Hi, several customers want to stop moving their heavy tool racks by forklift, and I'd like to offer them a flat-deck lifting AMR for 5 t. It drives under a rack, picks it up, carries it to another bay and sets it down. The racks are a given: 420 mm clear underneath, 1.5 m between the legs, and a flat steel underside that can be lifted anywhere. In transit the feet must be at least 30 mm off the floor, and lifting shouldn't take over 15 s. A load's centre of gravity can lie 100 mm to one side and 1.3 m above the floor.

Aisles are tight, so it has to travel forwards and sideways and, when empty, turn on the spot within 2.8 m. We need 0.9 m/s loaded on the level, 5% ramps between halls, and floors that are out of true by up to 6 mm under the vehicle. Six hours on a charge, driving half the time and loaded for half of that. It charges at the customers' docks: two contacts side by side, 70 mm apart, 260 mm above the floor, 48 V and up to 100 A. It's indoors among people, so ISO 3691-4 applies. If it dies under a rack, two fitters must be able to set the load down and pull the vehicle out. Their hoist takes 1.5 t, so it has to be able to pick up the empty vehicle.

We expect to sell 40 a year. Aim for a build cost under €60,000 each and no more than €15,000 of one-off tooling. How the parts are made, and by whom, is up to you.

The designer's answer:

## What a 5 t rack asks of a 408 mm high vehicle

I allow 1,200 kg for the vehicle, so 6,200 kg rolls. The lowered top is set at 408 mm, 12 mm under the rack. Raising the feet by 30 mm then takes 42 mm of stroke, and a sharp 5% crest takes another 19.5 mm midway between the wheels, 61.5 in all. I use 66, which gives 54 mm on the level; 60 mm from a top at 402 would leave only about 22 mm over the crest.

The body is 2,200 x 1,300 mm, or 2,250 x 1,352 over its safety edges. With rounded corners it sweeps a circle of 2.51 m.

The load cases are:

- Level and centred: 6,200 / 8 = 775 kg a wheel.
- Load 100 mm to one side: 49 kN x 0.1 m = 4.9 kNm of roll.
- Ramp: 5% slope plus an assumed 2% rolling resistance.
- Sideways emergency stop with a tall, offset load.

## Choices that the load settles

| Question | Taken | Rejected | Why |
|---|---|---|---|
| What touches the rack | Two cross bars, 900 x 180 x 25 mm | One lifting plate over the whole deck | Even at 10 mm thick the plate weighs about 225 kg, against 62 kg for the bars, and it covers the battery hatch |
| Wheels | Four swivelling modules, two driven wheels each | One steered, driven wheel a corner | 1,550 kg would rest on a 200 x 70 mm tyre rated 1,400, and four steering motors would be added |
| | | Two fixed driven wheels and castors | Cannot travel sideways |
| Floor contact | Rear pair on a rocker | All four modules fixed to the frame | A stiff frame on four points leaves a module light over a 6 mm dip |
| Lifting | Four worm screw jacks | Hydraulic cylinders | A 40 mm bore needs only about 13 MPa, but the bars must be kept level and pressure held under a parked load; the jacks, at 0.24 efficiency, lock themselves |

## A module that steers with its own wheels

The wheels of a module stand 220 mm apart. Running them at different speeds turns it on a bought slewing ring, so no steering motor is needed, which serves the cost aim. It turns ±135°, enough for forward, sideways and spinning travel.

Each 2.4 Nm, 3,000 rpm servo drives a 10:1 planetary and 3:1 spur gears. An idler puts the motor 144 mm from the axle. The motor is 80 mm square and reaches past the opposite tyre, so its near side, at 104 mm, just clears the 100 mm tyre radius. With pinion and wheel gear alone the centre distance is 88 mm, and the two collide.

| Duty | Needed | Available |
|---|---|---|
| Wheel on the ramp | 6,200 x 9.81 x 0.07 x 0.1 / 8 = 53 Nm | 2.4 x 30 x 0.9 = 64.8, taken as 64 Nm rated |
| Steering a loaded module at a standstill | 86 to 127 Nm, estimated | 150 Nm peak, for 2 to 3 s |
| One lift | 25 kN with its bar | 32 kN rated |
| One jack, load 100 mm off | 16 kN | 25 kN |
| Worst tyre, load 100 mm off | 1,140 kg | 1,400 kg |

## Eight tyres on a bad floor

The rear modules share a plate on a 50 mm pivot, so the vehicle stands on three points. The rocker swings ±1.5°. Opposite 6 mm errors at front and rear ask 6/680 + 6/640 rad = 1.0°. Each module also tilts ±3° about two 35 mm pins; 6 mm between its wheels asks 1.6°.

The price is that the front pair resists nearly all the roll. One front module unloads at 30.4 kN x 0.34 m = 10.3 kNm. Steel lands on the rocker's lugs then bring in the rear pair.

The front modules hang from a 25 mm plate on two webs. If one module bears the whole front, 30 kN at 165 mm beyond the webs gives 4.95 kNm. Over 330 x 25² / 6 mm³ that is 144 MPa, against a yield of 345 in S355 of this thickness. Fatigue at the webs' weld toes must still be worked out.

## Lifting straight and leaving no gap

Each bar has one braked servo, a 10:1 right-angle reducer, a cross shaft and two jacks that rise 1 mm a turn. At 3,000 rpm that is 5 mm/s. The lift seats are 29 mm thick, which keeps the jacks' tubes clear of the wheel motors. Two 40 mm columns take side loads and a load on the bar's edge, which the jack spindles should not bear alone. Jacks and guides stand in bores cut in one set-up, so they run parallel. A skirt round each yoke keeps the deck's opening filled over the whole stroke.

## Power, cables and people

The battery holds 51.2 V x 150 Ah = 7.7 kWh. Rolling takes 1.1 kW loaded and 0.2 kW empty. Over the stated duty, with losses and about 0.3 kW for controls and brakes, the mean is near 0.75 kW; I plan on 1 kW.

Motor cables rise through each swivel's 44 mm bore and lie in a loop that takes up the twist, so no slip ring is needed. Screwed trays lead them round the lifts.

Two 275° scanners hang at opposite corners in a slot that runs all round. Four safety edges, four stop buttons and ten spring brakes complete the stop system.

## Forty a year without moulds

The tooling limit rules out dies and moulds. Sheet is laser-cut, beams are sawn, and accurate faces are milled after welding. Motors, reducers, jacks, slewing rings, bearings, tyres, battery and all electronics but the I/O board are bought.

| Pieces | Material | Process |
|---|---|---|
| Main beams, cross members, spines | S355 | Sawn box, welded |
| Module and rocker plates, lift seats | S355 | Laser, welded, then milled |
| Lift bars, yoke plates | S355 | Laser, milled |
| Shell sheets, skirts, decks | S235, 2 to 4 mm | Laser, bent or rolled; shells welded |
| Deck bearers | S235 | Sawn box, welded |
| Axle blocks; wheel hubs | C45 | Milled; turned |
| Axles, tilt and rocker pins | 42CrMo4 | Turned, hardened, ground |
| Drive gears, idler pins | 16MnCr5 | Turned, case-hardened, ground; gears hobbed |
| Guide columns | C45 | Turned, ground, hard-chromed |
| Gear guards | Aluminium 6061-T6 | Milled |
| Swivel gears; encoder pinions | Acetal; brass | Turned, hobbed |
| Equipment trays | Aluminium 5052-H32 | Laser |

## Building it, and getting it out from under a rack

The frame and rocker are welded, machined and coated first. Complete modules go up into their seats, then lifts, trays, battery, shells, drives and decks. The bars are screwed on last, from above. The battery leaves through the deck hatch and the drives through a side window.

In a breakdown the fitters release the lift brakes with a hand pack, plugged in behind one side panel, and wind two nuts behind the other, up to 66 turns each. They release the wheel brakes, screw an eye into either end and pull. For a longer tow, each module is turned into line with a bar and pinned.

## Check against the brief

| Target | Verdict |
|---|---|
| 5 t | To be tested under overload; on a level floor tyres and jacks are inside their ratings, also in the even sideways stop below (775 + 365 x 7.5 / 4.9 = 1,334 kg on the worst tyre), except the tyres in a sideways stop on the brakes alone |
| Under 420 mm, between legs 1.5 m apart | Met: 408 and 1,352 mm |
| Feet 30 mm up, within 15 s | Met on the level: 54 mm; full stroke in 13.2 s. To be tested over a sharp 5% crest, where 66 - 12 - 19.5 = 34.5 mm is left midway between the wheels: whether tyres and frame sag less than the 4.5 mm to spare must still be measured. A crest that is also 6 mm out leaves only 28.5 mm: the customers must be asked how their ramps are rounded, or the stroke lengthened |
| Load 100 mm off, 1.3 m high | On a level floor met forwards, where a stop on the brakes puts 1,140 + 5,000 x 1.3 x 1.15 / (1.56 x 4 x 9.81) = 1,262 kg on the worst tyre, and sideways up to 0.3 m/s² (1,290 kg). Missed on a floor 6 mm out: the rocker's pads, turned 1.0°, add about 2 kNm of roll or 150 kg, which takes these tyres past 1,400 kg. Softer pads or stronger tyres are needed. On the brakes alone a sideways emergency stop reaches 1.15 m/s²: the roll is 12.4 kNm and a front module lifts. So the drives slow all wheels evenly in any sideways stop, at up to 0.4 m/s²: 4.9 + 5 x 1.3 x 0.4 = 7.5 kNm, and the brakes close only at standstill. This must be tried with such a load, also with one drive dead. The longer stop may cost sideways speed. Missed if the battery cuts out, as the brakes then close at once: before release a reserve supply for drives and brakes must be worked out |
| Forwards, sideways, spin in 2.8 m | Met: 2.51 m |
| 0.9 m/s | Met: 1.05 m/s at rated motor speed |
| 5% ramp | Met when driven lengthwise: 53 of 64 Nm; a sharp crest takes 19.5 of 35 mm clearance |
| 6 mm floor error | Met for the swings: 1.0° of 1.5°, and 1.6° of 3°; missed for the tyres, as above |
| Six hours | To be tested: 7.7 h at 1 kW |
| Dock | Met for place and current: plates 260 mm up, 70 mm apart, rated 100 A. Voltage open: the battery needs about 57 V to fill, so the customers must say what their 48 V docks deliver |
| ISO 3691-4 | Open until the reserve supply and the finger gap under the bars are settled; then to be tested |
| Recovery by two fitters | To be tested |
| 1.5 t hoist | Met at the estimated 1,200 kg; four 750 kg eyes |
| €60,000 build, €15,000 tooling | Not costed, so quotes must be gathered before release; served by self-steering modules, bought drives and mould-free processes |

The model does not yet include this reserve supply.

I accept these trade-offs, except the finger gap, which is still open:

- Steering at a standstill exceeds the motors' continuous rating.
- The sensors weigh a load and find its offset, but not its height; the user must keep to that limit.
- The lowered bar stops 10 mm above the deck and could trap a finger, so it comes down only while the scanners see nobody near. This stays open: their fields must be shown to cover an arm's reach, or the gap be guarded.
- A 12 mm test finger still reaches a lift reducer's case, the computer and a tray fan. It meets closed cases there, and the fan's blades turn behind 8 mm slots that it cannot pass.
- An end deck sags an estimated 2 to 3 mm under a person.
- The hubs grip their tyres only if the bands' bores really are H7, so they are gauged on receipt.

design.py (build123d, millimetres) builds the pieces and their assembly, and ends with product, the parts list, where each made piece names the folder of its shop programs. Its other words: bodies: what moves as one, the first standing still; joins: how the copies of a body hold; joints: a tree, each at 0 in the pose drawn; stops: copies that meet at the end of a range; couples: gears, screws, belts and cables; rolls: how it runs on the floor; cables: drawn only; order: each copy with the way it comes from, and how far; show: about six seconds of the product at work; along: threaded on before the wire is fixed; bends: pressed aside as the other moves; carries: the load of its use; yearly: how many are made in a year; spec: the ratings, loads, sizes and flows of such a product; drives: what moves each axis; tools: tool points with their payload; tolerances: datums, sizes and fits that matter, by piece. Part 1 of 5:

FILE: design.py
"""Flat-deck lifting AMR for 5 t: four twin-wheel swivel modules and two screw-jack lift bars in a welded beam frame."""

import functools
import math
from collections import defaultdict

from build123d import *


# ---- Skin
LENGTH, WIDTH, CORNER_R = 2200, 1300, 130
SKIN_T, BEND_R = 2, 2
SKIRT_T = 3  # takes the knocks of the safety edge
SKIRT_Z, SLOT_Z, BAND_Z, RIM_Z, DECK_Z = 35, 135, 175, 354, 371
DECK_T, DECK_INSET = 4, 20
DECK_SEAM_X = 632  # the end decks part under the bars
LEDGE_Z = DECK_Z - DECK_T
RIM_CHAMFER = LEDGE_Z - RIM_Z
LEDGE_W = 55
CAP_LEG, CAP_T = 10, 15  # welded seams, ground flush
CORNER_X, CORNER_Y = LENGTH / 2 - CORNER_R, WIDTH / 2 - CORNER_R
RIM_PROFILE = [(0, RIM_Z), (RIM_CHAMFER, LEDGE_Z), (LEDGE_W, LEDGE_Z)]
SEAM = 1  # gap round flush panels
EDGE_BREAK = 0.3  # on the cut edges that a hand meets
PANEL_W, PANEL_H, PANEL_Z = 1114, 156, 264
PANEL_SCREWS = [(x, z) for x in (-540, -180, 180, 540) for z in (-69, 69)]
PANEL_FRAME, PANEL_WINDOW, FRAME_T = (1150, 168), (1056, 120), 3
STOP_X, BUTTON_Z, STOP_HOLE, STOP_COLLAR = 828, 304, 60.5, 66
BUTTON_XS, BUTTON_HOLE = (-732, -677, -622), 22.3  # IEC 60947-5-1 panel hole
SCREEN_W, SCREEN_H, SCREEN_Z, SCREEN_CUTOUT, SCREEN_GLASS = 186, 136, 273, (174, 124), (138, 84)
SCREEN_DEEP, CLAMP_W, CLAMP_SPAN, CLAMP_PITCH, CLAMP_SCREW_X = 36, 30, 196, 70, 70
ANTENNA_X, ANTENNA_Z, ANTENNA_SLOT = -317, 270, (22, 136)
CHARGER_Z, CHARGER_SCREWS, CHARGER_POLE_X, CHARGER_HOLE = 260, (70, 25), 35, 18
ISOLATOR_AT, ISOLATOR_HOLE, ISOLATOR_SCREWS = (-690, 296), 58, (30, 30)  # on the far side
INLET_AT, INLET_HOLE, INLET_SCREWS = (-170, CHARGER_Z), 58, (30, 30)  # for a hand charger, beside the charging plates
LIGHT_Z, LIGHT_H, LIGHT_LEG, LIGHT_PLAY = 327, 10, 70, 1.2
LENS_DEEP, LENS_LEG, LENS_SCREWS = 36, LIGHT_LEG - 2.5, [(15, 100), (100, 15)]
NOTCH_W, NOTCH_H, NOTCH_ANGLE = 36, 46, 36  # frees the scanner's display
SCANNER_OUT, SCANNER_HOLE = 78, 82
SCANNER_BACK, SCANNER_SCREW_Y, SCANNER_SCREW_Z, BRACKET_FOOT, BRACKET_W, BRACKET_H, BRACKET_T = 55, 22, 28, 37, 70, 42, 4
BRACKET_SCREW_X = -SCANNER_BACK - 24
SLOT_DEEP, LINER_R, LINER_SCREW_Z = 75, 200, 155
ROOF_T, FLOOR_T, ROOF_INSET, ROOF_SHELF = 4, 4, 85, 195  # a shelf across each corner carries the harness over the motors
SHELL_PLAY, SHELL_FLOAT = 4, 3  # round the liners, and each way at the shells' screws: takes up the welded frame's tolerance
HATCH_X, HATCH_Z, HATCH_W, HATCH_H, HATCH_SCREWS = 825, 96, 194, 60, (88, 23)
SKIRT_SEAM_X = HATCH_X - HATCH_W / 2  # welded, ground flush
HATCH_FRAME, HATCH_WINDOW = (214, 68), (156, 48)
EDGE_Z, EDGE_H, EDGE_OUT, EDGE_GAP, EDGE_CAP = 49, 26, 25, (770, 820), 30
EDGE_SIDE_XS, EDGE_END_YS, EDGE_LEG_X = (-650, -390, -130, 130, 390, 650), (-480, -240, 0, 240, 480), 930
EDGE_LEAD_XS, EDGE_LEAD_HOLE = (EDGE_GAP[0] - EDGE_CAP / 2, EDGE_GAP[1] + EDGE_CAP / 2), 10
EDGE_LEADS = [(-EDGE_LEAD_XS[0], EDGE_Z), (EDGE_LEAD_XS[1], EDGE_Z)]  # on a long face: the side edge's lead, the end edge's
DECK_SIDE_XS, DECK_END_YS, DECK_CORNER_X, DECK_SCREW_INSET = (-495, 0, 495), (-300, 300), 940, 38
CAGE, CAGE_T, CAGE_NUT, CAGE_HOLE = 29, 1, (20, 4), 11  # the decks' nuts float 3.5 each way under the ledge
DECK_PIN, DECK_PIN_AT = (6, 16), (371, 300)  # two, welded in and ground flush, place the middle deck on the bearers
LID_L, LID_W, LID_SCREWS = 716, 872, (342, 420)
HANDLE_AT, LID_HANDLE_Y, HANDLE_FLANGE, HANDLE_CUTOUT, HANDLE_SCREWS = (850, 455), -267, (120, 86), (92, 62), (53, 36)
PORT_AT, PORT_D = (927, 443), 16

# ---- Frame
BEAM_W, BEAM_H, BEAM_WALL, BEAM_R = 100, 140, 8, 12
BEAM_Z = BAND_Z - BEAM_H / 2
MAIN_Y, CROSS_X, END_CAP_T, TOW_T = 355, 470, 6, 15
LINER_X, LINER_Y = LENGTH / 2 - SLOT_DEEP - SKIN_T, WIDTH / 2 - SLOT_DEEP - SKIN_T
MAIN_L, CROSS_L = 2 * CROSS_X - BEAM_W, 2 * (LINER_Y - END_CAP_T)
SPINE_X0, SPINE_X1 = CROSS_X + BEAM_W / 2, LINER_X - TOW_T
PAIR = 20  # half the pitch of the screws in end caps and outriggers
ANGLE_LEG, ANGLE_T, ANGLE_L, ANGLE_HOLE = 50, 5, 80, 30
ROOF_SIDE_SCREW, ROOF_END_SCREW, ROOF_TAB = (492, 550), 985, 42
STRAP_X, STRAP_Z = 560, 60
PAN_T, PAN_Z = 8, 47
BATTERY, BATTERY_SCREWS, BATTERY_EYES = (520, 540, 250), (235, 286), [(0, -150), (0, 150)]
BEARER_W, BEARER_H, BEARER_WALL, BEARER_R, BEARER_X, BEARER_Y = 60, 30, 4, 8, 355, 435
POST_W, FOOT, FOOT_HOLES = 40, (100, 70, 6), [(-40, -22), (40, 22)]  # a driver passes the saddle on the post
POST_L = LEDGE_Z - BEARER_H - BAND_Z - FOOT[2]
END_BEARER, END_BEARER_L = (40, BEARER_H, 3, 6), 1176  # under each deck seam: width, height, wall, corner
STAY_T, STAY_XS, STAY_HEAD, STAY_SCREW_XS = 10, (-21, 43), 24, (-5, 27)  # from the lift's axis
STAY_WAIST = (-5, 45)  # leaves room for the cam switch and for a spanner on the winding nut

# ---- Rocker and bolster
MODULE_X, MODULE_Y, ROCKER_Y = 780, 340, 320  # the rocker's modules stand closer, so that their motors clear the shell as they rise
PLATE_Z, PLATE_T, PLATE_W, SEAT_DEEP = 275, 25, 330, 2
EYE_OUT = 140  # a lifting eye beyond each swivel
PIVOT_Z, PIVOT_D, PIVOT_BUSH, ROCKER_SWING = 225, 50, (55, 22, 65, 2.5), 1.5
WEB_T, WEB_X, WEB_SHORT, WEB_TOE, WEB_BELLY = 25, 55, 165, 15, 47  # the webs run out to 165 from each swivel
GAUGE, GAUGE_IN, GAUGE_PITCH = (26, 70, 12), 160, 50  # a load sensor on the plate inboard of each swivel, where it bends most
SADDLE_HALF, SADDLE_Z, SADDLE_KNEE = 80, BAND_Z - BEAM_H + BEAM_R, 160  # the legs run down the spine's walls to its lower corners
SADDLE_CLAMP_HOLES = [(s * 75, 0) for s in (-1, 1)]  # hold a web or lug down for milling
FLOAT, LUG_FLOAT = 0.2, 0.5  # end play a side between machined faces, and between lugs of rolled plate
SHIM = (62, 1)  # chosen at assembly, to suit the welded lugs
LUG_T, LUG_PLAY, LUG_TOP, LUG_LAND = 20, 0.3, 267, (90, 122)  # the rocker comes down on the lands
PAD, PAD_Y, PAD_SQUEEZE, LUG_TIP = (40, 20, 18), 148, 0.3, (170, 230)  # four pads spring it, about 2 kN m a degree
LUG_X = WEB_X + WEB_T + PIVOT_BUSH[3] + SHIM[1] + LUG_FLOAT
KEEPER, KEEPER_FLAT, KEEPER_SCREWS = (80, 22, 6), 19, [(-26, 31), (26, 31)]
PIVOT_ENDS = (-105, 119)
RUN_FIT, SLIP_FIT, PRESS_FIT = 0.04, 0.02, 0.05  # on the diameter

# ---- Swivel
RING_OD, RING_MID, RING_ID, RING_H, RING_STEP = 320, 251, 180, 45, 5
RING_OUTER_BC, RING_INNER_BC, RING_SCREWS, SWIVEL_SWING = 286, 208, 12, 135
RING_Z = PLATE_Z + SEAT_DEEP - RING_H
FORK_D, FORK_T, SPIGOT_H, CABLE_BORE = 250, 20, 3, 44
BAR_HOLE, BAR_HOLE_COUNT, LOCK_HOLE = (12, 30), 6, (10.5, 15)  # for towing, a bar turns the swivel and a 10 mm pin locks it
WELL_R, FINGER_W, FINGER_TIP = 91, 12, 60
POST_R, STOP_POST, BUFFER = 70, (26, 56), (34, 16)
POST_PIN, POST_FLAG = (12, 10), (12, 6)  # the pin places it for welding; the switches see the flag
SENSE_MODULE, SENSE_TEETH, SENSE_PINION_TEETH, SENSE_FACE = 1.5, 52, 24, 10
SENSE_OFFSET = SENSE_MODULE * (SENSE_TEETH + SENSE_PINION_TEETH) / 2
SENSE_FLANGE, SENSE_BC, SENSE_NECK, SENSE_H, SENSE_HUB = (104, 6), 92, 60, 62, (16, 8)
SENSE_RECESS, SENSE_PIN = (SENSE_FLANGE[0] + 0.1, 2), (2, 16)  # centres the gear; ISO 8752 pin through pinion and shaft
COVER_D, COVER_T, COVER_BC, COVER_HOLE, COVER_DOWEL, GROMMET_BORE = 220, 4, 200, 50, (5, 12), 40
ENCODER_D, ENCODER_H, ENCODER_PILOT, ENCODER_BC, ENCODER_SHAFT = 38, 28, 20, 30, 6
SWITCH_EARLY, SWITCH_L = 3, 35  # the flag lies under a switch so many degrees before each stop
SWITCH_ANGLE = 180 - SWIVEL_SWING + SWITCH_EARLY  # from the encoder, which lies opposite the post

# ---- Carrier and wheels
WHEEL_D, WHEEL_W, TRACK, TREAD_T, TYRE_BORE = 200, 70, 220, 15, 160
AXLE_Z, TYRE_Y = WHEEL_D / 2, (TRACK - WHEEL_W) / 2
BLOCK, BLOCK_SCREWS = (120, 70, 80), (40, 26)
TILT_D, TILT_BUSH, TILT_BORE_DEEP, TILT_SWING = 35, (39, 26, 47, 2), 27, 3
TILT_LUG_T, TILT_LUG_W, TILT_LUG_DROP = 25, 62, 38
TILT_LUG_X = BLOCK[0] / 2 + TILT_BUSH[3] + LUG_FLOAT
TILT_LUG_SCREW, TILT_LUG_THREAD, TILT_DOWEL = 19, 25, (8, 24)
TILT_FLANGE, TILT_PIN_L, TILT_SCREW = (62, 6), 50, 25
P_CLIP_D, P_CLIP_W, P_CLIP_T, P_CLIP_LINER, P_CLIP_WIDE = 16, 12, 0.8, 1.5, 14.4  # holds a motor's two cables on the lug
P_CLIP_BEND, P_CLIP_HOLE, P_CLIP_HX, P_CLIP_END, P_CLIP_RUN, P_CLIP_ARC, P_CLIP_Z = 1.5, 5.3, 14.5, 20.5, 7, 294, 178
GEAR_MODULE, WHEEL_TEETH, IDLER_TEETH, PINION_TEETH, GEAR_FACE, BACKLASH = 2, 66, 28, 22, 18, 0.1
IDLER_X = GEAR_MODULE * (WHEEL_TEETH + IDLER_TEETH) / 2
MOTOR_X = IDLER_X + GEAR_MODULE * (IDLER_TEETH + PINION_TEETH) / 2
CHEEK_Y, CHEEK_T, CHEEK_R = BLOCK[1] / 2, 12, (77, 50)
HORN_X, HORN_W, HORN_R = 15, 60, 6  # the tilt stop on each side plate
GEAR_Y = CHEEK_Y + CHEEK_T + 2
GUARD_H, GUARD_WALL, GUARD_LID, GUARD_DOWEL = 26.5, 8, 2.5, (4, 12)
GUARD_SLOT = (GUARD_DOWEL[0] + 1, GUARD_DOWEL[0] + RUN_FIT)  # the second dowel's hole points at the first, and takes up the error in their distance
GUARD_STEP, GUARD_NOSE_ANGLE, GUARD_FLANK_X, VENT_X = 45, 60, 92, 125  # where the screws and the breather lie in its wall
CASE_SEAL, SEAL_SQUEEZE, SEAL_RING, SEAL_LIP = (110, 130, 8), 0.3, 138, (120, 2)  # DIN 3760 shaft seal between guard and hub, in an H8 seat
PINION_HUB = (34, 9)
IDLER_FACE, NEEDLE, IDLER_COLLAR = GEAR_FACE - 1, (16, 22, 16), 26  # HK1616
AXLE_SEAT, AXLE_SEAL = 45, 42
TAPER, HUB_RIB = (35, 62, 18), 18  # 32007
NUT_Y, AXLE_END, AXLE_THREAD = TYRE_Y + 2 * TAPER[2] + HUB_RIB, 142, 30  # M30x1.5 for a GUK locknut
HUB_PILOT, HUB_BOSS, HUB_RECESS, HUB_BC, HUB_SCREWS, HUB_WAY = 76, CASE_SEAL[0], 8, 94, 8, 8
SERVO_W, SERVO_L, SERVO_SPIGOT, SERVO_BC, SERVO_SHAFT, SERVO_FLANGE = 80, 130, 70, 90, 19, 10  # 80 mm servo flange
SERVO_PLUG, BRAKE_PLUG, PLUG_BOX = (4, -48, -21), (4, -48, -9), (32, 16, 28)
REDUCER_L, REDUCER_SPIGOT, REDUCER_BC, REDUCER_SHAFT, REDUCER_RATIO = 70, 50, 70, 22, 10

# ---- Lift
BAR_X, BAR_L, BAR_W, BAR_R, BAR_T, BAR_Z, BAR_UNDERCUT, GRIP_T = 550, 900, 180, 25, 25, 381, 4, 2
JACK_Y, JACK_HEAD, JACK_BC, JACK_PILOT = 355, (100, 16), 80, (10, 35)
YOKE, YOKE_R, YOKE_SPOT = (110, 816, 25), 4, (104, 1)  # stiffens the bar from below
RIB_T, RIB_X, RIB_STEPS = 15, 40, [(200, 58), (258, 18), (300, 18)]  # place and depth
APRON_T, APRON_H, APRON_SEAM, YOKE_GAP = 3, 87, 0.5, 3  # a skirt fills the deck's opening over the whole stroke
APRON_SCREW_YS, APRON_SCREW_X, APRON_THREAD = (-380, -240, -80, 80, 240, 380), 20, 9
YOKE_Z, YOKE_PLAY = BAR_Z - YOKE[2], 0.5  # columns and jack heads find their places in the yoke
STROKE, COLUMN_Y, COLUMN_D, COLUMN_PLAY = 66, 190, 40, 0.1
OVERTRAVEL = 2  # from each end of the stroke to its hard stop; the cam switch trips half way there
LIFT_STOPS = (-OVERTRAVEL, STROKE + OVERTRAVEL)
COLUMN_FLANGE, COLUMN_ROOT, COLUMN_BC, COLUMN_SCREWS, COLUMN_SPOT = (76, 15), 2, 60, 6, (78, 1)  # take a load that lies on the bar's edge
SEAT_T, SEAT_XS, SEAT_L = 29, (-120, 55), 850  # faced in the welded frame; holds the jacks' tubes clear of the wheel motors
SEAT_BAND_Y, SEAT_BAND, SEAT_CLAMP_XS = 90, (30, 1), (-100, 35)  # two bands stay as rolled, with the holes that hold it down
SEAT_Z = BAND_Z + SEAT_T
JACK_XS, JACK_W, JACK_H, JACK_TUBE, JACK_SCREWS = (-82, 52), 104, 82, 45, [(x, y) for x in (-70, 40) for y in (-42, 42)]
JACK_LEAD, JACK_RATIO, JACK_NECK_Z, WORM_X, WORM_END, LINE_D = 6, 6, 126, -45, 87, 16  # Tr30x6
LINE_Z, LINE_END, LINE_SEAT, LINE_BODY = JACK_H / 2, 266, 30, 20
ANGLE_BOX, ANGLE_NECK, ANGLE_SCREWS = (100, 90), 75, (38, 33)
GUIDE_D, GUIDE_H, GUIDE_FLANGE, GUIDE_BC, GUIDE_PILOT, GUIDE_BUSH, GUIDE_WIPER = 62, 132, (100, 15), 82, 60, (44, 40), (48, 5)
COLLAR, GUIDE_STEP, PILOT_PLAY = (50, 10), 27, 0.1  # guides and jacks stand in bores cut in one set-up
CAM_BOX, CAM_FLANGE, CAM_SCREW = (60, 40, 70), (40, 66, 6), 26
WINDER = (27, 28)  # across flats, length: lowers the bar by hand
COLUMN_Z = SEAT_Z + GUIDE_STEP - LIFT_STOPS[1]
COLUMN_L = YOKE_Z + COLUMN_SPOT[1] - COLUMN_Z

# ---- Electrics
TRAY_T, TRAY_YS, TRAY_XS, TRAY_SCREWS = 6, (315, 430, 560), (295, 466), [(-286, MAIN_Y), (286, MAIN_Y), (-450, 495), (450, 495)]
TRAY_Z = BAND_Z + TRAY_T
FAN_AT, FAN_W, FAN_H, FAN_PITCH, FAN_HOLE = (-360, 495), 80, 25, 71.5, 76
FAN_GUARD_T, GRILLE_SLOT, GRILLE_PITCH = 4, 8, 14
BUNDLE_Z, SADDLE_Y, WALL_LANE = 320, 150, (1022, 590, 187)  # under the cross bearers; the first lane round the wall
CLIPS = {"Harness saddle": (44, 38), "Screwed saddle": (44, 38), "Bearer saddle": (58, 22), "Lead clip": (8, 19)}  # clear width and height
CLIP_L, CLIP_BASE, CLIP_SCREWS = 28, 2, [(-9, 0), (9, 0)]
CHARGE_SADDLES, CHARGE_RUN = (300, 760), (28, 246)  # y on the end wall, x on the far side; off the wall, height
SIDE_SADDLE_XS, END_SADDLE_Y, LANES_HALF, LEAD_CLIP_X, LEAD_OFF = (470, 720), 220, 17.5, 690, 20
LANE_CUT, SHELF_SADDLE = 212, 110  # the first lane across a corner; the saddles from the middle of that run
LOOP_HALF, LOOP_IN, LOOP_Z, LOOP_TOP = 100, 235, 319, 345  # a module's cables lie in a loop on its plate, which takes up the swivel's twist
DUCT, DUCT_LIP, DUCT_T, DUCT_X, DUCT_Z = (184, 48, 28), 17, 2, 540, 304  # a tray takes them round the end of the lift
DUCT_SCREW_XS, DUCT_SCREW_Z, POST_SADDLE_Z = (15, 75), 22, 312
BOARD_AT, BOARD, BOARD_SCREWS, BOARD_LIFT = (-30, 500), (130, 80, 1.6), (60, 35), 10
BOARD_PLUGS = {f"J{k + 1}": (-45 + 18 * (k % 6), 32 if k < 6 else -32) for k in range(9)}
FLANGE_W, FLANGE_T, PLUG_L = 10, 5, 10
SPEAKER_AT, SPEAKER_HOLE = (400, 475), 44
DRIVE_XS = [-250 + 72 * k for k in range(6)]
DRIVE, DRIVE_LUG, DRIVE_SCREWS = (66, 140, 85), (4, 18), [(-20, -11), (20, -11)]  # low enough to slide out through the service window
DRIVE_PLUGS = {  # x, height and diameter of the sockets behind: motors, sensors, supply
    "Wheel drive": [(-17, 68, 24), (17, 68, 24), *[(x, 42, 13) for x in (-24, -8, 8, 24)], (-11, 18, 20)],
    "Lift drive": [(0, 68, 24), (0, 42, 13), (-11, 18, 20)],
}
DRIVE_LINKS = [(-14, 68, 13), (14, 68, 13)]  # in front: the bus in and out
RACK, RACK_L, RACK_Y, RACK_SCREWS = (100, 50, 4, 8), 432, 490, (180, 25)  # width, height, wall, corner
RACK_X, TOW_EYE_AT = (DRIVE_XS[0] + DRIVE_XS[-1]) / 2, (292, 535)
UNITS = {  # width, depth, height, sockets in front, places of the sockets on top
    "Bus block": (446, 36, 20, 0, [(x + 45, 0) for x in (*[x - 11 for x in DRIVE_XS], 146, 74, -214, -2, 164, 124, -142)]),
    "Main fuse": (50, 30, 30, 0, [(-18, 0), (18, 0)]),
    "Charge fuse": (40, 24, 26, 0, [(-12, 0), (12, 0)]),
    "Control fuse": (40, 24, 26, 0, [(-12, 0), (12, 0)]),
    "Brake release": (70, 64, 60, 0, [(x, y) for y in (-18, 0, 18) for x in (-24, -8, 8, 24)]),
    "Contactor": (50, 44, 60, 0, [(-18, -6), (18, -6), (0, 14)]),
    "Brake resistor": (80, 400, 50, 0, [(0, 185)]),
    "Computer": (160, 120, 60, 3, [(x, -40) for x in (-60, -20, 20, 60)]),
    "Safety controller": (130, 110, 100, 20, [(-40, -40)]),
    "Ethernet switch": (44, 100, 100, 6, [(0, -35)]),
    "Wireless client": (70, 80, 30, 3, []),
    "Converter": (120, 70, 40, 0, [(-50 + 20 * k, 0) for k in range(6)]),
    "Inertial sensor": (40, 40, 20, 0, [(0, 0)]),
    "Speaker": (60, 60, 40, 0, [(22, 22)]),
}
POWER_UNITS = [("Bus block", -45, 345, 0), ("Main fuse", 232, 350, 0), ("Brake release", 365, 495, 0), ("Contactor", 270, 462, 0), ("Contactor", 190, 462, 0),
               ("Contactor", 230, 525, 0), ("Charge fuse", 196, 400, 0), ("Control fuse", 262, 400, 0)]
SIGNAL_UNITS = [("Computer", -200, 480, 0), ("Safety controller", 125, 485, 0), ("Ethernet switch", 234, 490, 0), ("Wireless client", 313, 500, 0),
                ("Converter", -90, 360, 0), ("Inertial sensor", 40, 360, 0), ("Speaker", *SPEAKER_AT, 0)]
RESISTOR_X = -355

# ---- ISO metric screws
PITCH = {3: 0.5, 4: 0.7, 5: 0.8, 6: 1, 8: 1.25, 10: 1.5, 12: 1.75}
CLEAR = {3: 3.4, 4: 4.5, 5: 5.5, 6: 6.6, 8: 9, 10: 11, 12: 13.5}
CORE = {3: 2.5, 4: 3.3, 5: 4.2, 6: 5, 8: 6.8, 10: 8.5, 12: 10.2}
HEAD = {3: 5.5, 4: 7, 5: 8.5, 6: 10, 8: 13, 10: 16, 12: 18}
SOCKET = {3: 2.5, 4: 3, 5: 4, 6: 5, 8: 6, 10: 8, 12: 10}
SPOTFACE = {4: (8, 4.5), 6: (11, 6.5), 8: (15, 8.5), 10: (18, 11), 12: (20, 13)}
SINK = 2.24  # ISO 10642 head, in diameters
LEAD_IN, CENTRE_HOLE = 0.5, (4, 3.5)

ON, UNDER = (Align.CENTER, Align.CENTER, Align.MIN), (Align.CENTER, Align.CENTER, Align.MAX)
ORIGIN = [(0, 0)]


# ---------------------------------------------------------------- Patterns and features

def bolt_circle(d, count, start=0, at=(0, 0)):
    turns = [math.radians(start + 360 * k / count) for k in range(count)]
    return [(at[0] + d / 2 * math.cos(a), at[1] + d / 2 * math.sin(a)) for a in turns]


def four(x, y, at=(0, 0)):
    return [(at[0] + sx * x, at[1] + sy * y) for sx in (-1, 1) for sy in (-1, 1)]


def mirrored(half):
    return [*half, *[(-x, y) for x, y in reversed(half)]]


def outline(points, plane=Plane.XY):
    return plane * Face(Wire.make_polygon([(x, y, 0) for x, y in points]))


def half_section(points):
    """The face that is revolved about Z, from (diameter, z) points."""
    return outline([(d / 2, z) for d, z in points], Plane.XZ)


def sleeve(bore, od, z0, z1, lead=0):
    if not lead:
        return [(bore, z0), (od, z0), (od, z1), (bore, z1)]
    return [(bore, z0), (od - 2 * lead, z0), (od, z0 + lead), (od, z1 - lead), (od - 2 * lead, z1), (bore, z1)]


def facing(origin, way, across=None):
    return Plane(origin=origin, z_dir=way, x_dir=across or ((0, 1, 0) if way[0] else (1, 0, 0)))


def spots(points, z, plane):
    return Locations(*[plane.location * Pos(x, y, z) for x, y in points])


def drilled(points, d, top, depth, plane=Plane.XY):
    with spots(points, top, plane):
        Cylinder(d / 2, depth, align=UNDER, mode=Mode.SUBTRACT)


def tapped(points, m, top, depth, plane=Plane.XY):
    """Blind thread; the core hole goes three pitches further."""
    drilled(points, m, top, depth, plane)
    drilled(points, CORE[m], top, depth + 3 * PITCH[m], plane)


def countersunk(points, m, top, depth, plane=Plane.XY):
    drilled(points, CLEAR[m], top, depth, plane)
    with spots(points, top, plane):
        Cone(CLEAR[m] / 2, SINK * m / 2, (SINK * m - CLEAR[m]) / 2, align=UNDER, mode=Mode.SUBTRACT)


def counterbored(points, m, top, depth, plane=Plane.XY):
    drilled(points, CLEAR[m], top, depth, plane)
    drilled(points, SPOTFACE[m][0], top, SPOTFACE[m][1], plane)


def led_in(points, d, top, plane=Plane.XY):
    with spots(points, top, plane):
        Cone(d / 2, d / 2 + LEAD_IN, LEAD_IN, align=UNDER, mode=Mode.SUBTRACT)


def window(points, size, r, top, depth, plane=Plane.XY):
    with BuildSketch(plane.offset(top)) as cut:
        with Locations(*points):
            RectangleRounded(*size, r)
    extrude(cut.sketch, -depth, mode=Mode.SUBTRACT)


def grille(at):
    """Slots over a fan's opening, too narrow for a finger."""
    for y in range(-2 * GRILLE_PITCH, 3 * GRILLE_PITCH, GRILLE_PITCH):
        with Locations((at[0], at[1] + y)):
            SlotOverall(round(2 * math.sqrt((FAN_HOLE / 2) ** 2 - (abs(y) + 2) ** 2)), GRILLE_SLOT, mode=Mode.SUBTRACT)


def dowel_depth(dowel):
    """For half of the pin, which stands clear of the floor."""
    return dowel[1] / 2 + 2


def dowel_holes(points, dowel, top, plane=Plane.XY):
    drilled(points, dowel[0], top, dowel_depth(dowel), plane)


def rims(sheet):
    """The cut edges of a flat sheet, on both faces."""
    return sheet.edges().filter_by(Plane.XY)


def skin_edges(wall):
    """The edges round the outer face of a wall that follows the body's outline, and round its openings."""
    on_outline = lambda p: math.hypot(max(abs(p.X) - CORNER_X, 0), max(abs(p.Y) - CORNER_Y, 0)) > CORNER_R - EDGE_BREAK / 2
    edges = [edge for face in wall.faces() if all(map(on_outline, face.vertices())) for edge in face.edges()]
    return ShapeList(edge for edge in edges if edges.count(edge) == 1)


def slots(points, d, play):
    with Locations(*points):
        SlotCenterToCenter(2 * play, d, mode=Mode.SUBTRACT)


def holes(points, d):
    with Locations(*points):
        Circle(d / 2, mode=Mode.SUBTRACT)


def plan(inset, r=None, mode=Mode.ADD):
    """The body's outline, set in."""
    RectangleRounded(LENGTH - 2 * inset, WIDTH - 2 * inset, r or CORNER_R - inset, mode=mode)


def beyond(x):
    with Locations((x, 0)):
        Rectangle(LENGTH, 2 * WIDTH, align=(Align.MIN, Align.CENTER), mode=Mode.INTERSECT)


def corner_band(outer, inner, leg):
    """A band round one corner, between two insets, about the centre of the corner's arc."""
    with BuildSketch() as band:
        with Locations((-CORNER_X, -CORNER_Y)):
            plan(outer)
            plan(inner, mode=Mode.SUBTRACT)
        with Locations((-leg, -leg)):
            Rectangle(LENGTH, LENGTH, align=(Align.MIN, Align.MIN), mode=Mode.INTERSECT)
    return band.sketch


def folded(points, t, r):
    """Section of a sheet whose outer face follows the points and bends to the right at each."""
    line = [Vector(*p) for p in points]
    ways = [(b - a).normalized() for a, b in zip(line, line[1:])]
    rights = [Vector(w.Y, -w.X) for w in ways]
    mitres = [rights[0], *[(a + b) / (1 + a.dot(b)) for a, b in zip(rights, rights[1:])], rights[-1]]
    inner = [p + m * t for p, m in zip(line, mitres)]
    with BuildSketch() as sheet:
        with BuildLine():
            FilletPolyline(*line, radius=r + t)
            FilletPolyline(*inner, radius=r)
            Line(line[0], inner[0])
            Line(line[-1], inner[-1])
        make_face()
    return sheet.sketch


def involute_gear(module, teeth):
    """20 degree involute teeth, one centred on +X."""
    pitch, angle = module * teeth / 2, math.radians(20)
    base, tip, root = pitch * math.cos(angle), pitch + module, pitch - 1.25 * module
    roll = lambda r: math.tan(a := math.acos(min(base / r, 1))) - a
    half = lambda r: (math.pi * module / 2 - BACKLASH) / (2 * pitch) + roll(pitch) - roll(r)
    polar = lambda r, a: Vector(r * math.cos(a), r * math.sin(a))
    foot, step, edges = max(base, root), 2 * math.pi / teeth, []
    radii = [foot + (tip - foot) * f for f in (0, 0.1, 0.35, 0.65, 1)]
    for a in (k * step for k in range(teeth)):
        for side in (-1, 1):
            edges.append(Edge.make_spline([polar(r, a + side * half(r)) for r in radii]))
            if foot > root:
                edges.append(Edge.make_line(polar(root, a + side * half(foot)), polar(foot, a + side * half(foot))))
        edges.append(Edge.make_three_point_arc(polar(tip, a - half(tip)), polar(tip, a), polar(tip, a + half(tip))))
        edges.append(Edge.make_three_point_arc(polar(root, a + half(foot)), polar(root, a + step / 2), polar(root, a + step - half(foot))))
    return Face(Wire(edges))


def keyway(z, length, width, floor):
    """A round-ended keyway along Z, open toward +X."""
    with BuildSketch(facing((floor, 0, z), (1, 0, 0), (0, 0, 1))) as slot:
        SlotOverall(length, width)
    extrude(slot.sketch, width, mode=Mode.SUBTRACT)


def hub_keyway(width, reach, z0, z1):
    with Locations((0, 0, z0)):
        Box(reach, width, z1 - z0, align=(Align.MIN, Align.CENTER, Align.MIN), mode=Mode.SUBTRACT)


def box_section(w, h, wall, r):
    with BuildSketch(Plane.YZ) as tube:
        RectangleRounded(w, h, r)
        RectangleRounded(w - 2 * wall, h - 2 * wall, r - wall, mode=Mode.SUBTRACT)
    return tube.sketch


def make_ring(bore, od, length, lead=0):
    """Plain bushes, sleeves, seals and washers, standing on z = 0."""
    with BuildPart() as ring:
        revolve(half_section(sleeve(bore, od, 0, length, lead)), Axis.Z)
    return ring.part


# ---------------------------------------------------------------- Frame

MAIN_HOLES = [p for s in (-1, 1) for p in ((s * TRAY_SCREWS[1][0], 0), *[(s * BEARER_X + x, y) for x, y in FOOT_HOLES])]
CROSS_TRAY_HOLES = [(s * TRAY_SCREWS[3][1], CROSS_X - TRAY_SCREWS[3][0]) for s in (-1, 1)]
CROSS_ROOF_HOLES = [(s * ROOF_SIDE_SCREW[1], CROSS_X - ROOF_SIDE_SCREW[0]) for s in (-1, 1)]
SPINE_L, SPINE_ROOF_HOLE, SPINE_STRAP_HOLE = SPINE_X1 - SPINE_X0, [(ROOF_END_SCREW - SPINE_X0, 0)], [(STRAP_X - SPINE_X0, STRAP_Z - BEAM_Z)]


def make_main_beam():
    with BuildPart() as beam:
        extrude(box_section(BEAM_W, BEAM_H, BEAM_WALL, BEAM_R), MAIN_L / 2, both=True)
        drilled(MAIN_HOLES, 6, BEAM_H / 2, BEAM_WALL)
    return beam.part


def make_cross_member():
    with BuildPart() as beam:
        extrude(box_section(BEAM_W, BEAM_H, BEAM_WALL, BEAM_R), CROSS_L / 2, both=True)
        drilled(CROSS_TRAY_HOLES, 6, BEAM_H / 2, BEAM_WALL)
        drilled(CROSS_ROOF_HOLES, 8, BEAM_H / 2, BEAM_WALL)
    return beam.part


def make_spine():
    with BuildPart() as beam:
        extrude(box_section(BEAM_W, BEAM_H, BEAM_WALL, BEAM_R), SPINE_L)
        drilled(SPINE_ROOF_HOLE, 8, BEAM_H / 2, BEAM_WALL)
        drilled(SPINE_STRAP_HOLE, 6, BEAM_W / 2, BEAM_WALL, Plane.XZ)
    return beam.part


END_CAP_HOLES, TOW_HOLE = [(s * PAIR, LINER_SCREW_Z - BEAM_Z) for s in (-1, 1)], [(0, LINER_SCREW_Z - BEAM_Z)]


def end_plate(t):
    with BuildPart() as cap:
        with BuildSketch():
            RectangleRounded(BEAM_W, BEAM_H, BEAM_R)
            holes(END_CAP_HOLES, 4)
        extrude(amount=t)
    return cap.part


def make_end_cap():
    return end_plate(END_CAP_T)


def make_tow_plate():
    """Closes a spine. The towing eye screws into it from outside, in the scan slot."""
    blank = end_plate(TOW_T)
    with BuildPart() as plate:
        add(blank)
        drilled(TOW_HOLE, 12, TOW_T, TOW_T)
    return plate.part


OUTRIGGER_HOLES, OUTRIGGER_HOLE = [(s * PAIR, ANGLE_HOLE) for s in (-1, 1)], 6 + 2 * SHELL_FLOAT


def make_outrigger():
    with BuildPart() as angle:
        legs = [(0, 0), (ANGLE_LEG, 0), (ANGLE_LEG, ANGLE_T), (ANGLE_T, ANGLE_T), (ANGLE_T, ANGLE_LEG), (0, ANGLE_LEG)]
        extrude(outline(legs, Plane.YZ), ANGLE_L / 2, both=True)
        drilled(OUTRIGGER_HOLES, OUTRIGGER_HOLE, ANGLE_T, ANGLE_T)
    return angle.part


def unit_screws(name, x=0, y=0):
    """Two flange screws on a small unit, four on a deep one."""
    w, d = UNITS[name][:2]
    across = (w + FLANGE_W) / 2
    return four(across, d / 2 - 12, (x, y)) if d > 100 else [(x - across, y), (x + across, y)]


def make_battery_floor():
    with BuildPart() as floor:
        with BuildSketch():
            RectangleRounded(MAIN_L, 2 * MAIN_Y - BEAM_W, 15)
            holes(four(*BATTERY_SCREWS), 8)
            holes(unit_screws("Brake resistor", RESISTOR_X), 4)
        extrude(amount=PAN_T)
    return floor.part


JACKS, COLUMNS = [(0, -JACK_Y), (0, JACK_Y)], [(0, -COLUMN_Y), (0, COLUMN_Y)]
SEAT_JACK_HOLES = [(x, y + at[1]) for at in JACKS for x, y in JACK_SCREWS]
SEAT_GUIDE_HOLES = [p for at in COLUMNS for p in bolt_circle(GUIDE_BC, 4, 45, at)]
SEAT_REDUCER_HOLES = four(*ANGLE_SCREWS, (WORM_X, 0))
SEAT_CLAMP_HOLES = [(x, s * SEAT_BAND_Y) for x in SEAT_CLAMP_XS for s in (-1, 1)]
SEAT_ENDS, STAY_THREAD = [facing((0, s * SEAT_L / 2, 0), (0, s, 0)) for s in (-1, 1)], 18
SEAT_STAY_HOLES = [[(x, -s * SEAT_T / 2) for x in STAY_SCREW_XS] for s in (-1, 1)]


def make_lift_seat():
    with BuildPart() as seat:
        with BuildSketch():
            with Locations((sum(SEAT_XS) / 2, 0)):
                RectangleRounded(SEAT_XS[1] - SEAT_XS[0], SEAT_L, 12)
            holes(JACKS, JACK_TUBE + PILOT_PLAY)
            holes(COLUMNS, GUIDE_PILOT)
        extrude(amount=SEAT_T)
        with Locations(*[(SEAT_XS[0], s * SEAT_BAND_Y, SEAT_T) for s in (-1, 1)]):
            Box(SEAT_XS[1] - SEAT_XS[0], *SEAT_BAND, align=(Align.MIN, Align.CENTER, Align.MIN))
        drilled(SEAT_CLAMP_HOLES, CLEAR[6], SEAT_T + SEAT_BAND[1], SEAT_T + SEAT_BAND[1])
        led_in(COLUMNS, GUIDE_PILOT, SEAT_T)
        led_in(JACKS, JACK_TUBE + PILOT_PLAY, SEAT_T)
        drilled(SEAT_JACK_HOLES, 10, SEAT_T, SEAT_T)
        drilled(SEAT_GUIDE_HOLES + SEAT_REDUCER_HOLES, 8, SEAT_T, SEAT_T)
        for end, points in zip(SEAT_ENDS, SEAT_STAY_HOLES):
            tapped(points, 10, 0, STAY_THREAD, end)
    return seat.part


PLATE_CLAMP_HOLES, RING_SEAT = four(130, 150), RING_OD + 0.1
COVER_HOLES, COVER_DOWELS = bolt_circle(COVER_BC, 3, 90), bolt_circle(COVER_BC, 3, 30)[:2]
GAUGE_HOLES, LOOP_SADDLES = [(0, s * GAUGE_PITCH / 2 - GAUGE_IN) for s in (-1, 1)], [(s * LOOP_HALF, -GAUGE_IN) for s in (-1, 1)]
LOOP_SADDLE_HOLES = [(x, y + along) for x, y in LOOP_SADDLES for along, _ in CLIP_SCREWS]


def at_both_wells(points, y):
    """A pattern about the module at +y, and the same turned half round."""
    return [(s * u, s * (y + v)) for s in (-1, 1) for u, v in points]


def plate_holes(y):
    """The wells of two modules at +-y, and round them the holes for rings, sensor plates and lifting eyes."""
    return [at_both_wells(points, y) for points in (ORIGIN, bolt_circle(RING_OUTER_BC, RING_SCREWS, 15), COVER_HOLES, [(0, EYE_OUT)])]


def ring_plate(y):
    """Carries two slewing rings, whose seats are cut after it is welded to its webs; two fingers in each well stop the swivel."""
    wells, rings, covers, eyes = plate_holes(y)
    with BuildPart() as plate:
        with BuildSketch():
            SlotCenterToCenter(2 * y, PLATE_W, rotation=90)
            holes(wells, 2 * WELL_R)
            for at in wells:
                for side in (-1, 1):
                    with Locations(Pos(*at) * Rot(0, 0, math.copysign(90, at[1]) + side * SWIVEL_SWING) * Pos(FINGER_TIP + 20, side * (BUFFER[0] + FINGER_W) / 2)):
                        RectangleRounded(40, FINGER_W, 3)
        extrude(amount=PLATE_T)
        drilled(wells, RING_SEAT, SEAT_DEEP, SEAT_DEEP)
        drilled(rings, CLEAR[12], PLATE_T, PLATE_T)
        drilled(eyes, 12, PLATE_T, PLATE_T)
        drilled(PLATE_CLAMP_HOLES, CLEAR[6], PLATE_T, PLATE_T)  # hold it down for milling
        tapped(covers, 5, PLATE_T, 11)
        dowel_holes(at_both_wells(COVER_DOWELS, y), COVER_DOWEL, PLATE_T)
        tapped(at_both_wells(GAUGE_HOLES, y), 6, PLATE_T, 11)
        tapped(at_both_wells(LOOP_SADDLE_HOLES, y), 4, PLATE_T, 9)
    return plate.part


def make_module_plate():
    return ring_plate(MODULE_Y)


def make_rocker_plate():
    return ring_plate(ROCKER_Y)


def saddle():
    """Cuts the notch that straddles the spine, in a sketch about the pivot."""
    with Locations((0, BEAM_Z - PIVOT_Z)):
        RectangleRounded(BEAM_W + 0.6, BEAM_H, BEAM_R - 1, mode=Mode.SUBTRACT)


SADDLE_SIDE = [(SADDLE_HALF, SADDLE_Z - PIVOT_Z), (SADDLE_HALF, SADDLE_KNEE - PIVOT_Z)]
WEB_TOP = PLATE_Z - PIVOT_Z


def web_tip(y):
    """The tapered end toward the module at y."""
    return [(y - WEB_SHORT, WEB_TOP - WEB_TOE), (y - WEB_SHORT, WEB_TOP)]


def make_bolster_web():
    """Welded to the spine, and to the module plate by 8 mm fillets that are carried round the toes and ground."""
    with BuildPart() as web:
        with BuildSketch():
            Polygon(*mirrored(SADDLE_SIDE + web_tip(MODULE_Y)), align=None)
            saddle()
        extrude(amount=WEB_T)
        drilled(SADDLE_CLAMP_HOLES, CLEAR[6], WEB_T, WEB_T)
    return web.part


def make_rocker_web():
    """Welded under the rocker plate, by a fillet inside and a flush bevel seam beside the lug; then bored in line with its partner."""
    with BuildPart() as web:
        with BuildSketch():
            Polygon(*mirrored([(30, -WEB_BELLY), *web_tip(ROCKER_Y)]), align=None)
            holes(ORIGIN, PIVOT_BUSH[0])
        extrude(amount=WEB_T)
        led_in(ORIGIN, PIVOT_BUSH[0], WEB_T)
    return web.part


LUG_BORE, PAD_SEAT = PIVOT_D + LUG_PLAY, WEB_TOP - PAD[2] + PAD_SQUEEZE


def make_rocker_lug():
    """Both are welded on a mandrel through their bores. A step at each tip carries a pad; the lands lie flat against the plate at the end of its swing."""
    swing, (inner, outer), top = math.radians(ROCKER_SWING), LUG_LAND, LUG_TOP - PIVOT_Z
    land = [(y, WEB_TOP / math.cos(swing) - y * math.tan(swing)) for y in (outer, inner)]
    with BuildPart() as lug:
        with BuildSketch():
            Polygon(*mirrored([*SADDLE_SIDE, (LUG_TIP[0], LUG_TIP[1] - PIVOT_Z), (LUG_TIP[0], PAD_SEAT), (outer, PAD_SEAT), *land, (inner - 10, top)]), align=None)
            saddle()
            holes(ORIGIN, LUG_BORE)
        extrude(amount=LUG_T)
        led_in(ORIGIN, LUG_BORE, LUG_T)
        tapped(KEEPER_SCREWS, 6, LUG_T, 12)
        drilled(SADDLE_CLAMP_HOLES, CLEAR[6], LUG_T, LUG_T)
    return lug.part


PIVOT_PROFILE = sleeve(0, PIVOT_D - RUN_FIT, *PIVOT_ENDS, 1.5)
KEEPER_SLOT = (LUG_X + LUG_T - FLOAT, KEEPER[2] + 2 * FLOAT)  # start, width


def make_rocker_pin():
    with BuildPart() as pin:
        revolve(half_section(PIVOT_PROFILE), Axis.Z)
        with Locations((0, KEEPER_FLAT, KEEPER_SLOT[0])):
            Box(PIVOT_D, PIVOT_D, KEEPER_SLOT[1], align=(Align.CENTER, Align.MIN, Align.MIN), mode=Mode.SUBTRACT)
    return pin.part


def make_keeper():
    with BuildPart() as keeper:
        with BuildSketch():
            with Locations((0, KEEPER_FLAT + FLOAT + KEEPER[1] / 2)):
                RectangleRounded(*KEEPER[:2], 3)
            holes(KEEPER_SCREWS, CLEAR[6])
        extrude(amount=KEEPER[2])
    return keeper.part


CROSS_BEARER_L, LONG_BEARER_L = 2 * BEARER_Y + BEARER_W, 2 * BEARER_X - BEARER_W
CROSS_BEARER_HOLES = [(y, BEARER_X - LID_SCREWS[0]) for y in (-LID_SCREWS[1], 0, LID_SCREWS[1])]
LONG_BEARER_HOLES = [(0, BEARER_Y - LID_SCREWS[1])]
BEARER_PIN_HOLE, PIN_SINK = [(DECK_PIN_AT[1], BEARER_X - DECK_PIN_AT[0])], 10
BEARER_SADDLE_HOLES = [(s * SADDLE_Y + along, 0) for s in (-1, 1) for along, _ in CLIP_SCREWS]
UNDERSIDE = facing((0, 0, 0), (0, 0, -1))


def make_cross_bearer():
    with BuildPart() as bearer:
        extrude(box_section(BEARER_W, BEARER_H, BEARER_WALL, BEARER_R), CROSS_BEARER_L / 2, both=True)
        drilled(CROSS_BEARER_HOLES, 4, BEARER_H / 2, BEARER_WALL)
        drilled(BEARER_SADDLE_HOLES, 4, BEARER_H / 2, BEARER_WALL, UNDERSIDE)
        drilled(BEARER_PIN_HOLE, CLEAR[DECK_PIN[0]], BEARER_H / 2, BEARER_WALL)
        with spots(BEARER_PIN_HOLE, BEARER_H / 2, Plane.XY):
            Cone(CLEAR[DECK_PIN[0]] / 2, PIN_SINK / 2, (PIN_SINK - CLEAR[DECK_PIN[0]]) / 2, align=UNDER, mode=Mode.SUBTRACT)
    return bearer.part


def make_long_bearer():
    with BuildPart() as bearer:
        extrude(box_section(BEARER_W, BEARER_H, BEARER_WALL, BEARER_R), LONG_BEARER_L / 2, both=True)
        drilled(LONG_BEARER_HOLES, 4, BEARER_H / 2, BEARER_WALL)
    return bearer.part


POST_SADDLE_HOLES = [(POST_SADDLE_Z - BAND_Z - FOOT[2], along) for along, _ in CLIP_SCREWS]

def make_deck_post():
    with BuildPart() as post:
        extrude(box_section(POST_W, POST_W, BEARER_WALL, BEARER_R), POST_L)
        drilled(POST_SADDLE_HOLES, 4, POST_W / 2, BEARER_WALL)
    return post.part


def make_end_bearer():
    """Welded under the middle deck's edge; the end deck lies on its other half."""
    with BuildPart() as bearer:
        extrude(box_section(*END_BEARER), END_BEARER_L / 2, both=True)
    return bearer.part


STAY_HOLES = [(x, SEAT_T / 2) for x in STAY_SCREW_XS]
STAY_DUCT_HOLES = [(DUCT_X - BAR_X + x, DUCT_Z - BAND_Z + DUCT_SCREW_Z) for x in DUCT_SCREW_XS]


def make_deck_stay():
    """Leans out from the end of the lift seat to carry the end bearer and a cable tray."""
    top, tip = LEDGE_Z - BEARER_H - BAND_Z, DECK_SEAM_X - BAR_X
    with BuildPart() as stay:
        with BuildSketch() as blank:
            Polygon((STAY_XS[0], -4), (STAY_XS[1], -4), (tip, top - STAY_HEAD), (tip, top), (STAY_WAIST[0], top), STAY_WAIST, (STAY_XS[0], SEAT_T), align=None)
            fillet(blank.vertices(), 3)
            holes(STAY_HOLES, CLEAR[10])
            holes(STAY_DUCT_HOLES, 4)
        extrude(amount=STAY_T)
    return stay.part


DUCT_PROFILE = [(DUCT[1], DUCT_LIP), (DUCT[1], 0), (0, 0), (0, DUCT[2])]
DUCT_HOLES = [(s * x, DUCT_SCREW_Z) for s in (-1, 1) for x in DUCT_SCREW_XS]


def make_cable_tray():
    """One piece serves both hands; a driver passes over its lip."""
    with BuildPart() as tray:
        extrude(Plane.YZ * folded(DUCT_PROFILE, DUCT_T, BEND_R), DUCT[0] / 2, both=True)
        drilled(DUCT_HOLES, CLEAR[4], 0, DUCT_T, Plane.XZ)
    return tray.part


def make_post_foot():
    with BuildPart() as foot:
        with BuildSketch():
            RectangleRounded(*FOOT[:2], 5)
            holes(FOOT_HOLES, CLEAR[6])
            holes(ORIGIN, 10)  # vents the post
        extrude(amount=FOOT[2])
    return foot.part


# ---------------------------------------------------------------- Swivel and carrier

FORK_TOP = FORK_T + SPIGOT_H
SENSE_SEAT = FORK_TOP - SENSE_RECESS[1]
FORK_PROFILE = [(CABLE_BORE + 4, 0), (FORK_D - 2, 0), (FORK_D, 1), (FORK_D, FORK_T), (RING_ID - 0.1, FORK_T), (RING_ID - 0.1, FORK_TOP - 1), (RING_ID - 2.1, FORK_TOP),
                (SENSE_RECESS[0] + 2 * LEAD_IN, FORK_TOP), (SENSE_RECESS[0], FORK_TOP - LEAD_IN), (SENSE_RECESS[0], SENSE_SEAT), (CABLE_BORE, SENSE_SEAT), (CABLE_BORE, 2)]
INNER_RING_HOLES, SENSE_HOLES, STOP_HOLE_AT = bolt_circle(RING_INNER_BC, RING_SCREWS, 15), bolt_circle(SENSE_BC, 3, 30), [(0, POST_R)]
FORK_LUG_X = TILT_LUG_X + TILT_LUG_T / 2
FORK_LUG_HOLES, FORK_DOWELS = four(FORK_LUG_X, TILT_LUG_SCREW), [(-FORK_LUG_X, 0), (FORK_LUG_X, 0)]
LOCK_HOLES = bolt_circle(2 * POST_R, 4, 45)[:2]  # straight ahead and sideways
FORK_RIM = [facing((x, y, FORK_T / 2), (x, y, 0), (0, 0, 1)) for x, y in bolt_circle(FORK_D, BAR_HOLE_COUNT, 30)]


def make_swivel_plate():
    with BuildPart() as plate:
        revolve(half_section(FORK_PROFILE), Axis.Z)
        drilled(INNER_RING_HOLES, 12, FORK_T, FORK_T)
        drilled(STOP_HOLE_AT, POST_PIN[0], FORK_TOP, FORK_TOP)
        drilled(FORK_LUG_HOLES, CLEAR[12], FORK_TOP, FORK_TOP)
        drilled(FORK_DOWELS, TILT_DOWEL[0], FORK_TOP, FORK_TOP)
        tapped(SENSE_HOLES, 5, SENSE_SEAT, 12)
        drilled(LOCK_HOLES, LOCK_HOLE[0], FORK_TOP, LOCK_HOLE[1])
        for rim in FORK_RIM:
            drilled(ORIGIN, BAR_HOLE[0], 0, BAR_HOLE[1], rim)
    return plate.part


TILT_HOLES = [(0, -TILT_SCREW), (0, TILT_SCREW)]
TILT_LUG_H = RING_Z - FORK_T - AXLE_Z
TILT_LUG_EDGE, TILT_LUG_HOLES = facing((0, TILT_LUG_H, TILT_LUG_T / 2), (0, 1, 0)), [(-TILT_LUG_SCREW, 0), (TILT_LUG_SCREW, 0)]
P_CLIP_AT = facing((-TILT_LUG_W / 2, P_CLIP_Z - AXLE_Z, TILT_LUG_T / 2), (-1, 0, 0), (0, -1, 0))


def make_tilt_lug():
    """Turns on its dowel into line with the tilt pin before its two screws are tightened."""
    with BuildPart() as lug:
        with BuildSketch() as blank:
            with Locations((0, -TILT_LUG_DROP)):
                Rectangle(TILT_LUG_W, TILT_LUG_DROP + TILT_LUG_H, align=(Align.CENTER, Align.MIN))
            fillet(blank.vertices().group_by(Axis.Y)[0], 15)
            holes(ORIGIN, TILT_D)
        extrude(amount=TILT_LUG_T)
        led_in(ORIGIN, TILT_D, TILT_LUG_T)
        tapped(TILT_HOLES, 6, TILT_LUG_T, 12)
        tapped(TILT_LUG_HOLES, 12, 0, TILT_LUG_THREAD, TILT_LUG_EDGE)
        dowel_holes(ORIGIN, TILT_DOWEL, 0, TILT_LUG_EDGE)
        tapped([(P_CLIP_HX, 0)], 5, 0, 11, P_CLIP_AT)
    return lug.part


TILT_PIN_D = TILT_D - RUN_FIT
TILT_PIN_PROFILE = [(0, -TILT_PIN_L), (TILT_PIN_D - 2, -TILT_PIN_L), (TILT_PIN_D, 2 - TILT_PIN_L), (TILT_PIN_D, 0), (TILT_FLANGE[0], 0), (TILT_FLANGE[0], TILT_FLANGE[1]), (0, TILT_FLANGE[1])]


def make_tilt_pin():
    with BuildPart() as pin:
        revolve(half_section(TILT_PIN_PROFILE), Axis.Z)
        drilled(TILT_HOLES, CLEAR[6], TILT_FLANGE[1], TILT_FLANGE[1])
    return pin.part


BLOCK_THREAD = 16


def make_axle_block():
    with BuildPart() as block:
        Box(*BLOCK)
        drilled(ORIGIN, AXLE_SEAT, CHEEK_Y, BLOCK[1], Plane.XZ)
        for side in (-1, 1):
            end, cheek = facing((0, 0, 0), (side, 0, 0)), facing((0, 0, 0), (0, side, 0))
            drilled(ORIGIN, TILT_BUSH[0], BLOCK[0] / 2, TILT_BORE_DEEP, end)
            led_in(ORIGIN, TILT_BUSH[0], BLOCK[0] / 2, end)
            led_in(ORIGIN, AXLE_SEAT, CHEEK_Y, cheek)
            tapped(four(*BLOCK_SCREWS), 8, CHEEK_Y, BLOCK_THREAD, cheek)
    return block.part


AXLE_JOURNAL, AXLE_LAND, AXLE_RELIEF = TAPER[0] - 0.01, AXLE_SEAL - SLIP_FIT, (AXLE_THREAD - 2.4, NUT_Y - 2, NUT_Y + 1.5)
AXLE_HALF = [(AXLE_SEAT + PRESS_FIT, CHEEK_Y - 2), (AXLE_SEAT - 1, CHEEK_Y), (AXLE_LAND, CHEEK_Y), (AXLE_LAND, TYRE_Y - LEAD_IN), (AXLE_LAND - 2 * LEAD_IN, TYRE_Y), (AXLE_JOURNAL, TYRE_Y),
             (AXLE_JOURNAL, AXLE_RELIEF[1] - 1), (AXLE_JOURNAL - 2, AXLE_RELIEF[1]), (AXLE_RELIEF[0], AXLE_RELIEF[1]), (AXLE_RELIEF[0], AXLE_RELIEF[2]), (AXLE_THREAD, AXLE_RELIEF[2]),
             (AXLE_THREAD, AXLE_END - 1.2), (AXLE_THREAD - 2.4, AXLE_END), (CENTRE_HOLE[0], AXLE_END), (0, AXLE_END - CENTRE_HOLE[1])]


def make_axle():
    with BuildPart() as axle:
        revolve(half_section([*[(d, -z) for d, z in reversed(AXLE_HALF)], *AXLE_HALF]), Axis.Z)
    return axle.part


def cheek_outline(inset):
    """Tangents round the wheel gear and the reducer."""
    big, small = CHEEK_R[0] - inset, CHEEK_R[1] - inset
    sin = (big - small) / MOTOR_X
    cos = math.sqrt(1 - sin * sin)
    with BuildSketch() as hull:
        with BuildLine():
            rear = ThreePointArc((big * sin, big * cos), (-big, 0), (big * sin, -big * cos))
            nose = ThreePointArc((MOTOR_X + small * sin, -small * cos), (MOTOR_X + small, 0), (MOTOR_X + small * sin, small * cos))
            Line(rear @ 1, nose @ 0)
            Line(nose @ 1, rear @ 0)
        make_face()
    return hull.sketch


REDUCER_HOLES = bolt_circle(REDUCER_BC, 4, 45, (MOTOR_X, 0))
CHEEK_BORES, IDLER_AT, IDLER_SOCKET = [((0, 0), AXLE_SEAL), ((MOTOR_X, 0), REDUCER_SPIGOT)], [(IDLER_X, 0)], 5
FLANK = math.asin((CHEEK_R[0] - CHEEK_R[1]) / MOTOR_X)


def on_flank(x, side, inset=GUARD_WALL / 2):
    return x, side * (CHEEK_R[0] - inset - x * math.sin(FLANK)) / math.cos(FLANK)


GUARD_BC, GUARD_NOSE = 2 * CHEEK_R[0] - GUARD_WALL, 2 * CHEEK_R[1] - GUARD_WALL
HUB_WAYS = bolt_circle(GUARD_BC, 360 // GUARD_STEP)
GUARD_SCREWS = [*[p for p in HUB_WAYS if p[0] < 1], *[p for s in (-1, 1) for p in (on_flank(GUARD_FLANK_X, s), *bolt_circle(GUARD_NOSE, 1, s * GUARD_NOSE_ANGLE, (MOTOR_X, 0)))]]
GUARD_DOWELS = [*bolt_circle(GUARD_BC, 1, 180 + GUARD_STEP / 2), on_flank(VENT_X, 1)]
GUARD_SLOT_ANGLE = math.degrees(math.atan2(GUARD_DOWELS[1][1] - GUARD_DOWELS[0][1], GUARD_DOWELS[1][0] - GUARD_DOWELS[0][0]))
GUARD_DEEP = GUARD_H - GUARD_LID
NIPPLE_AT = facing((MOTOR_X + CHEEK_R[1], 0, GUARD_DEEP / 2), (1, 0, 0))  # level with the skirt hatches
VENT_AT = facing((*on_flank(VENT_X, -1, 0), GUARD_DEEP / 2), (math.sin(FLANK), -math.cos(FLANK), 0), (0, 0, 1))  # on top
HORN_H = TILT_LUG_H / math.cos(math.radians(TILT_SWING)) - (CHEEK_Y + CHEEK_T) * math.tan(math.radians(TILT_SWING))


def make_side_plate():
    """Its horn comes up edge-on under the swivel plate at the end of the tilt."""
    with BuildPart() as plate:
        with BuildSketch() as blank:
            add(cheek_outline(0))
            with Locations((HORN_X, 0)):
                Rectangle(HORN_W, HORN_H, align=(Align.CENTER, Align.MAX))
            fillet(blank.vertices().filter_by(lambda v: math.isclose(abs(v.X - HORN_X), HORN_W / 2)), HORN_R)
        extrude(amount=CHEEK_T)
        for at, d in CHEEK_BORES:
            drilled([at], d, CHEEK_T, CHEEK_T)
            led_in([at], d, CHEEK_T)
        drilled(IDLER_AT, NEEDLE[0], CHEEK_T, IDLER_SOCKET)
        led_in(IDLER_AT, NEEDLE[0], CHEEK_T)
        countersunk(IDLER_AT, 8, 0, CHEEK_T, UNDERSIDE)
        countersunk(four(*BLOCK_SCREWS), 8, CHEEK_T, CHEEK_T)
        counterbored(REDUCER_HOLES, 6, CHEEK_T, CHEEK_T)
        drilled(GUARD_SCREWS, 4, CHEEK_T, CHEEK_T)
        dowel_holes(GUARD_DOWELS, GUARD_DOWEL, CHEEK_T)
    return plate.part


SEAL_TOP = GUARD_DEEP + CASE_SEAL[2] + SEAL_LIP[1]


def guard_slot():
    with BuildSketch() as slot:
        with Locations(GUARD_DOWELS[1]):
            SlotOverall(*GUARD_SLOT, rotation=GUARD_SLOT_ANGLE)
    return slot.sketch
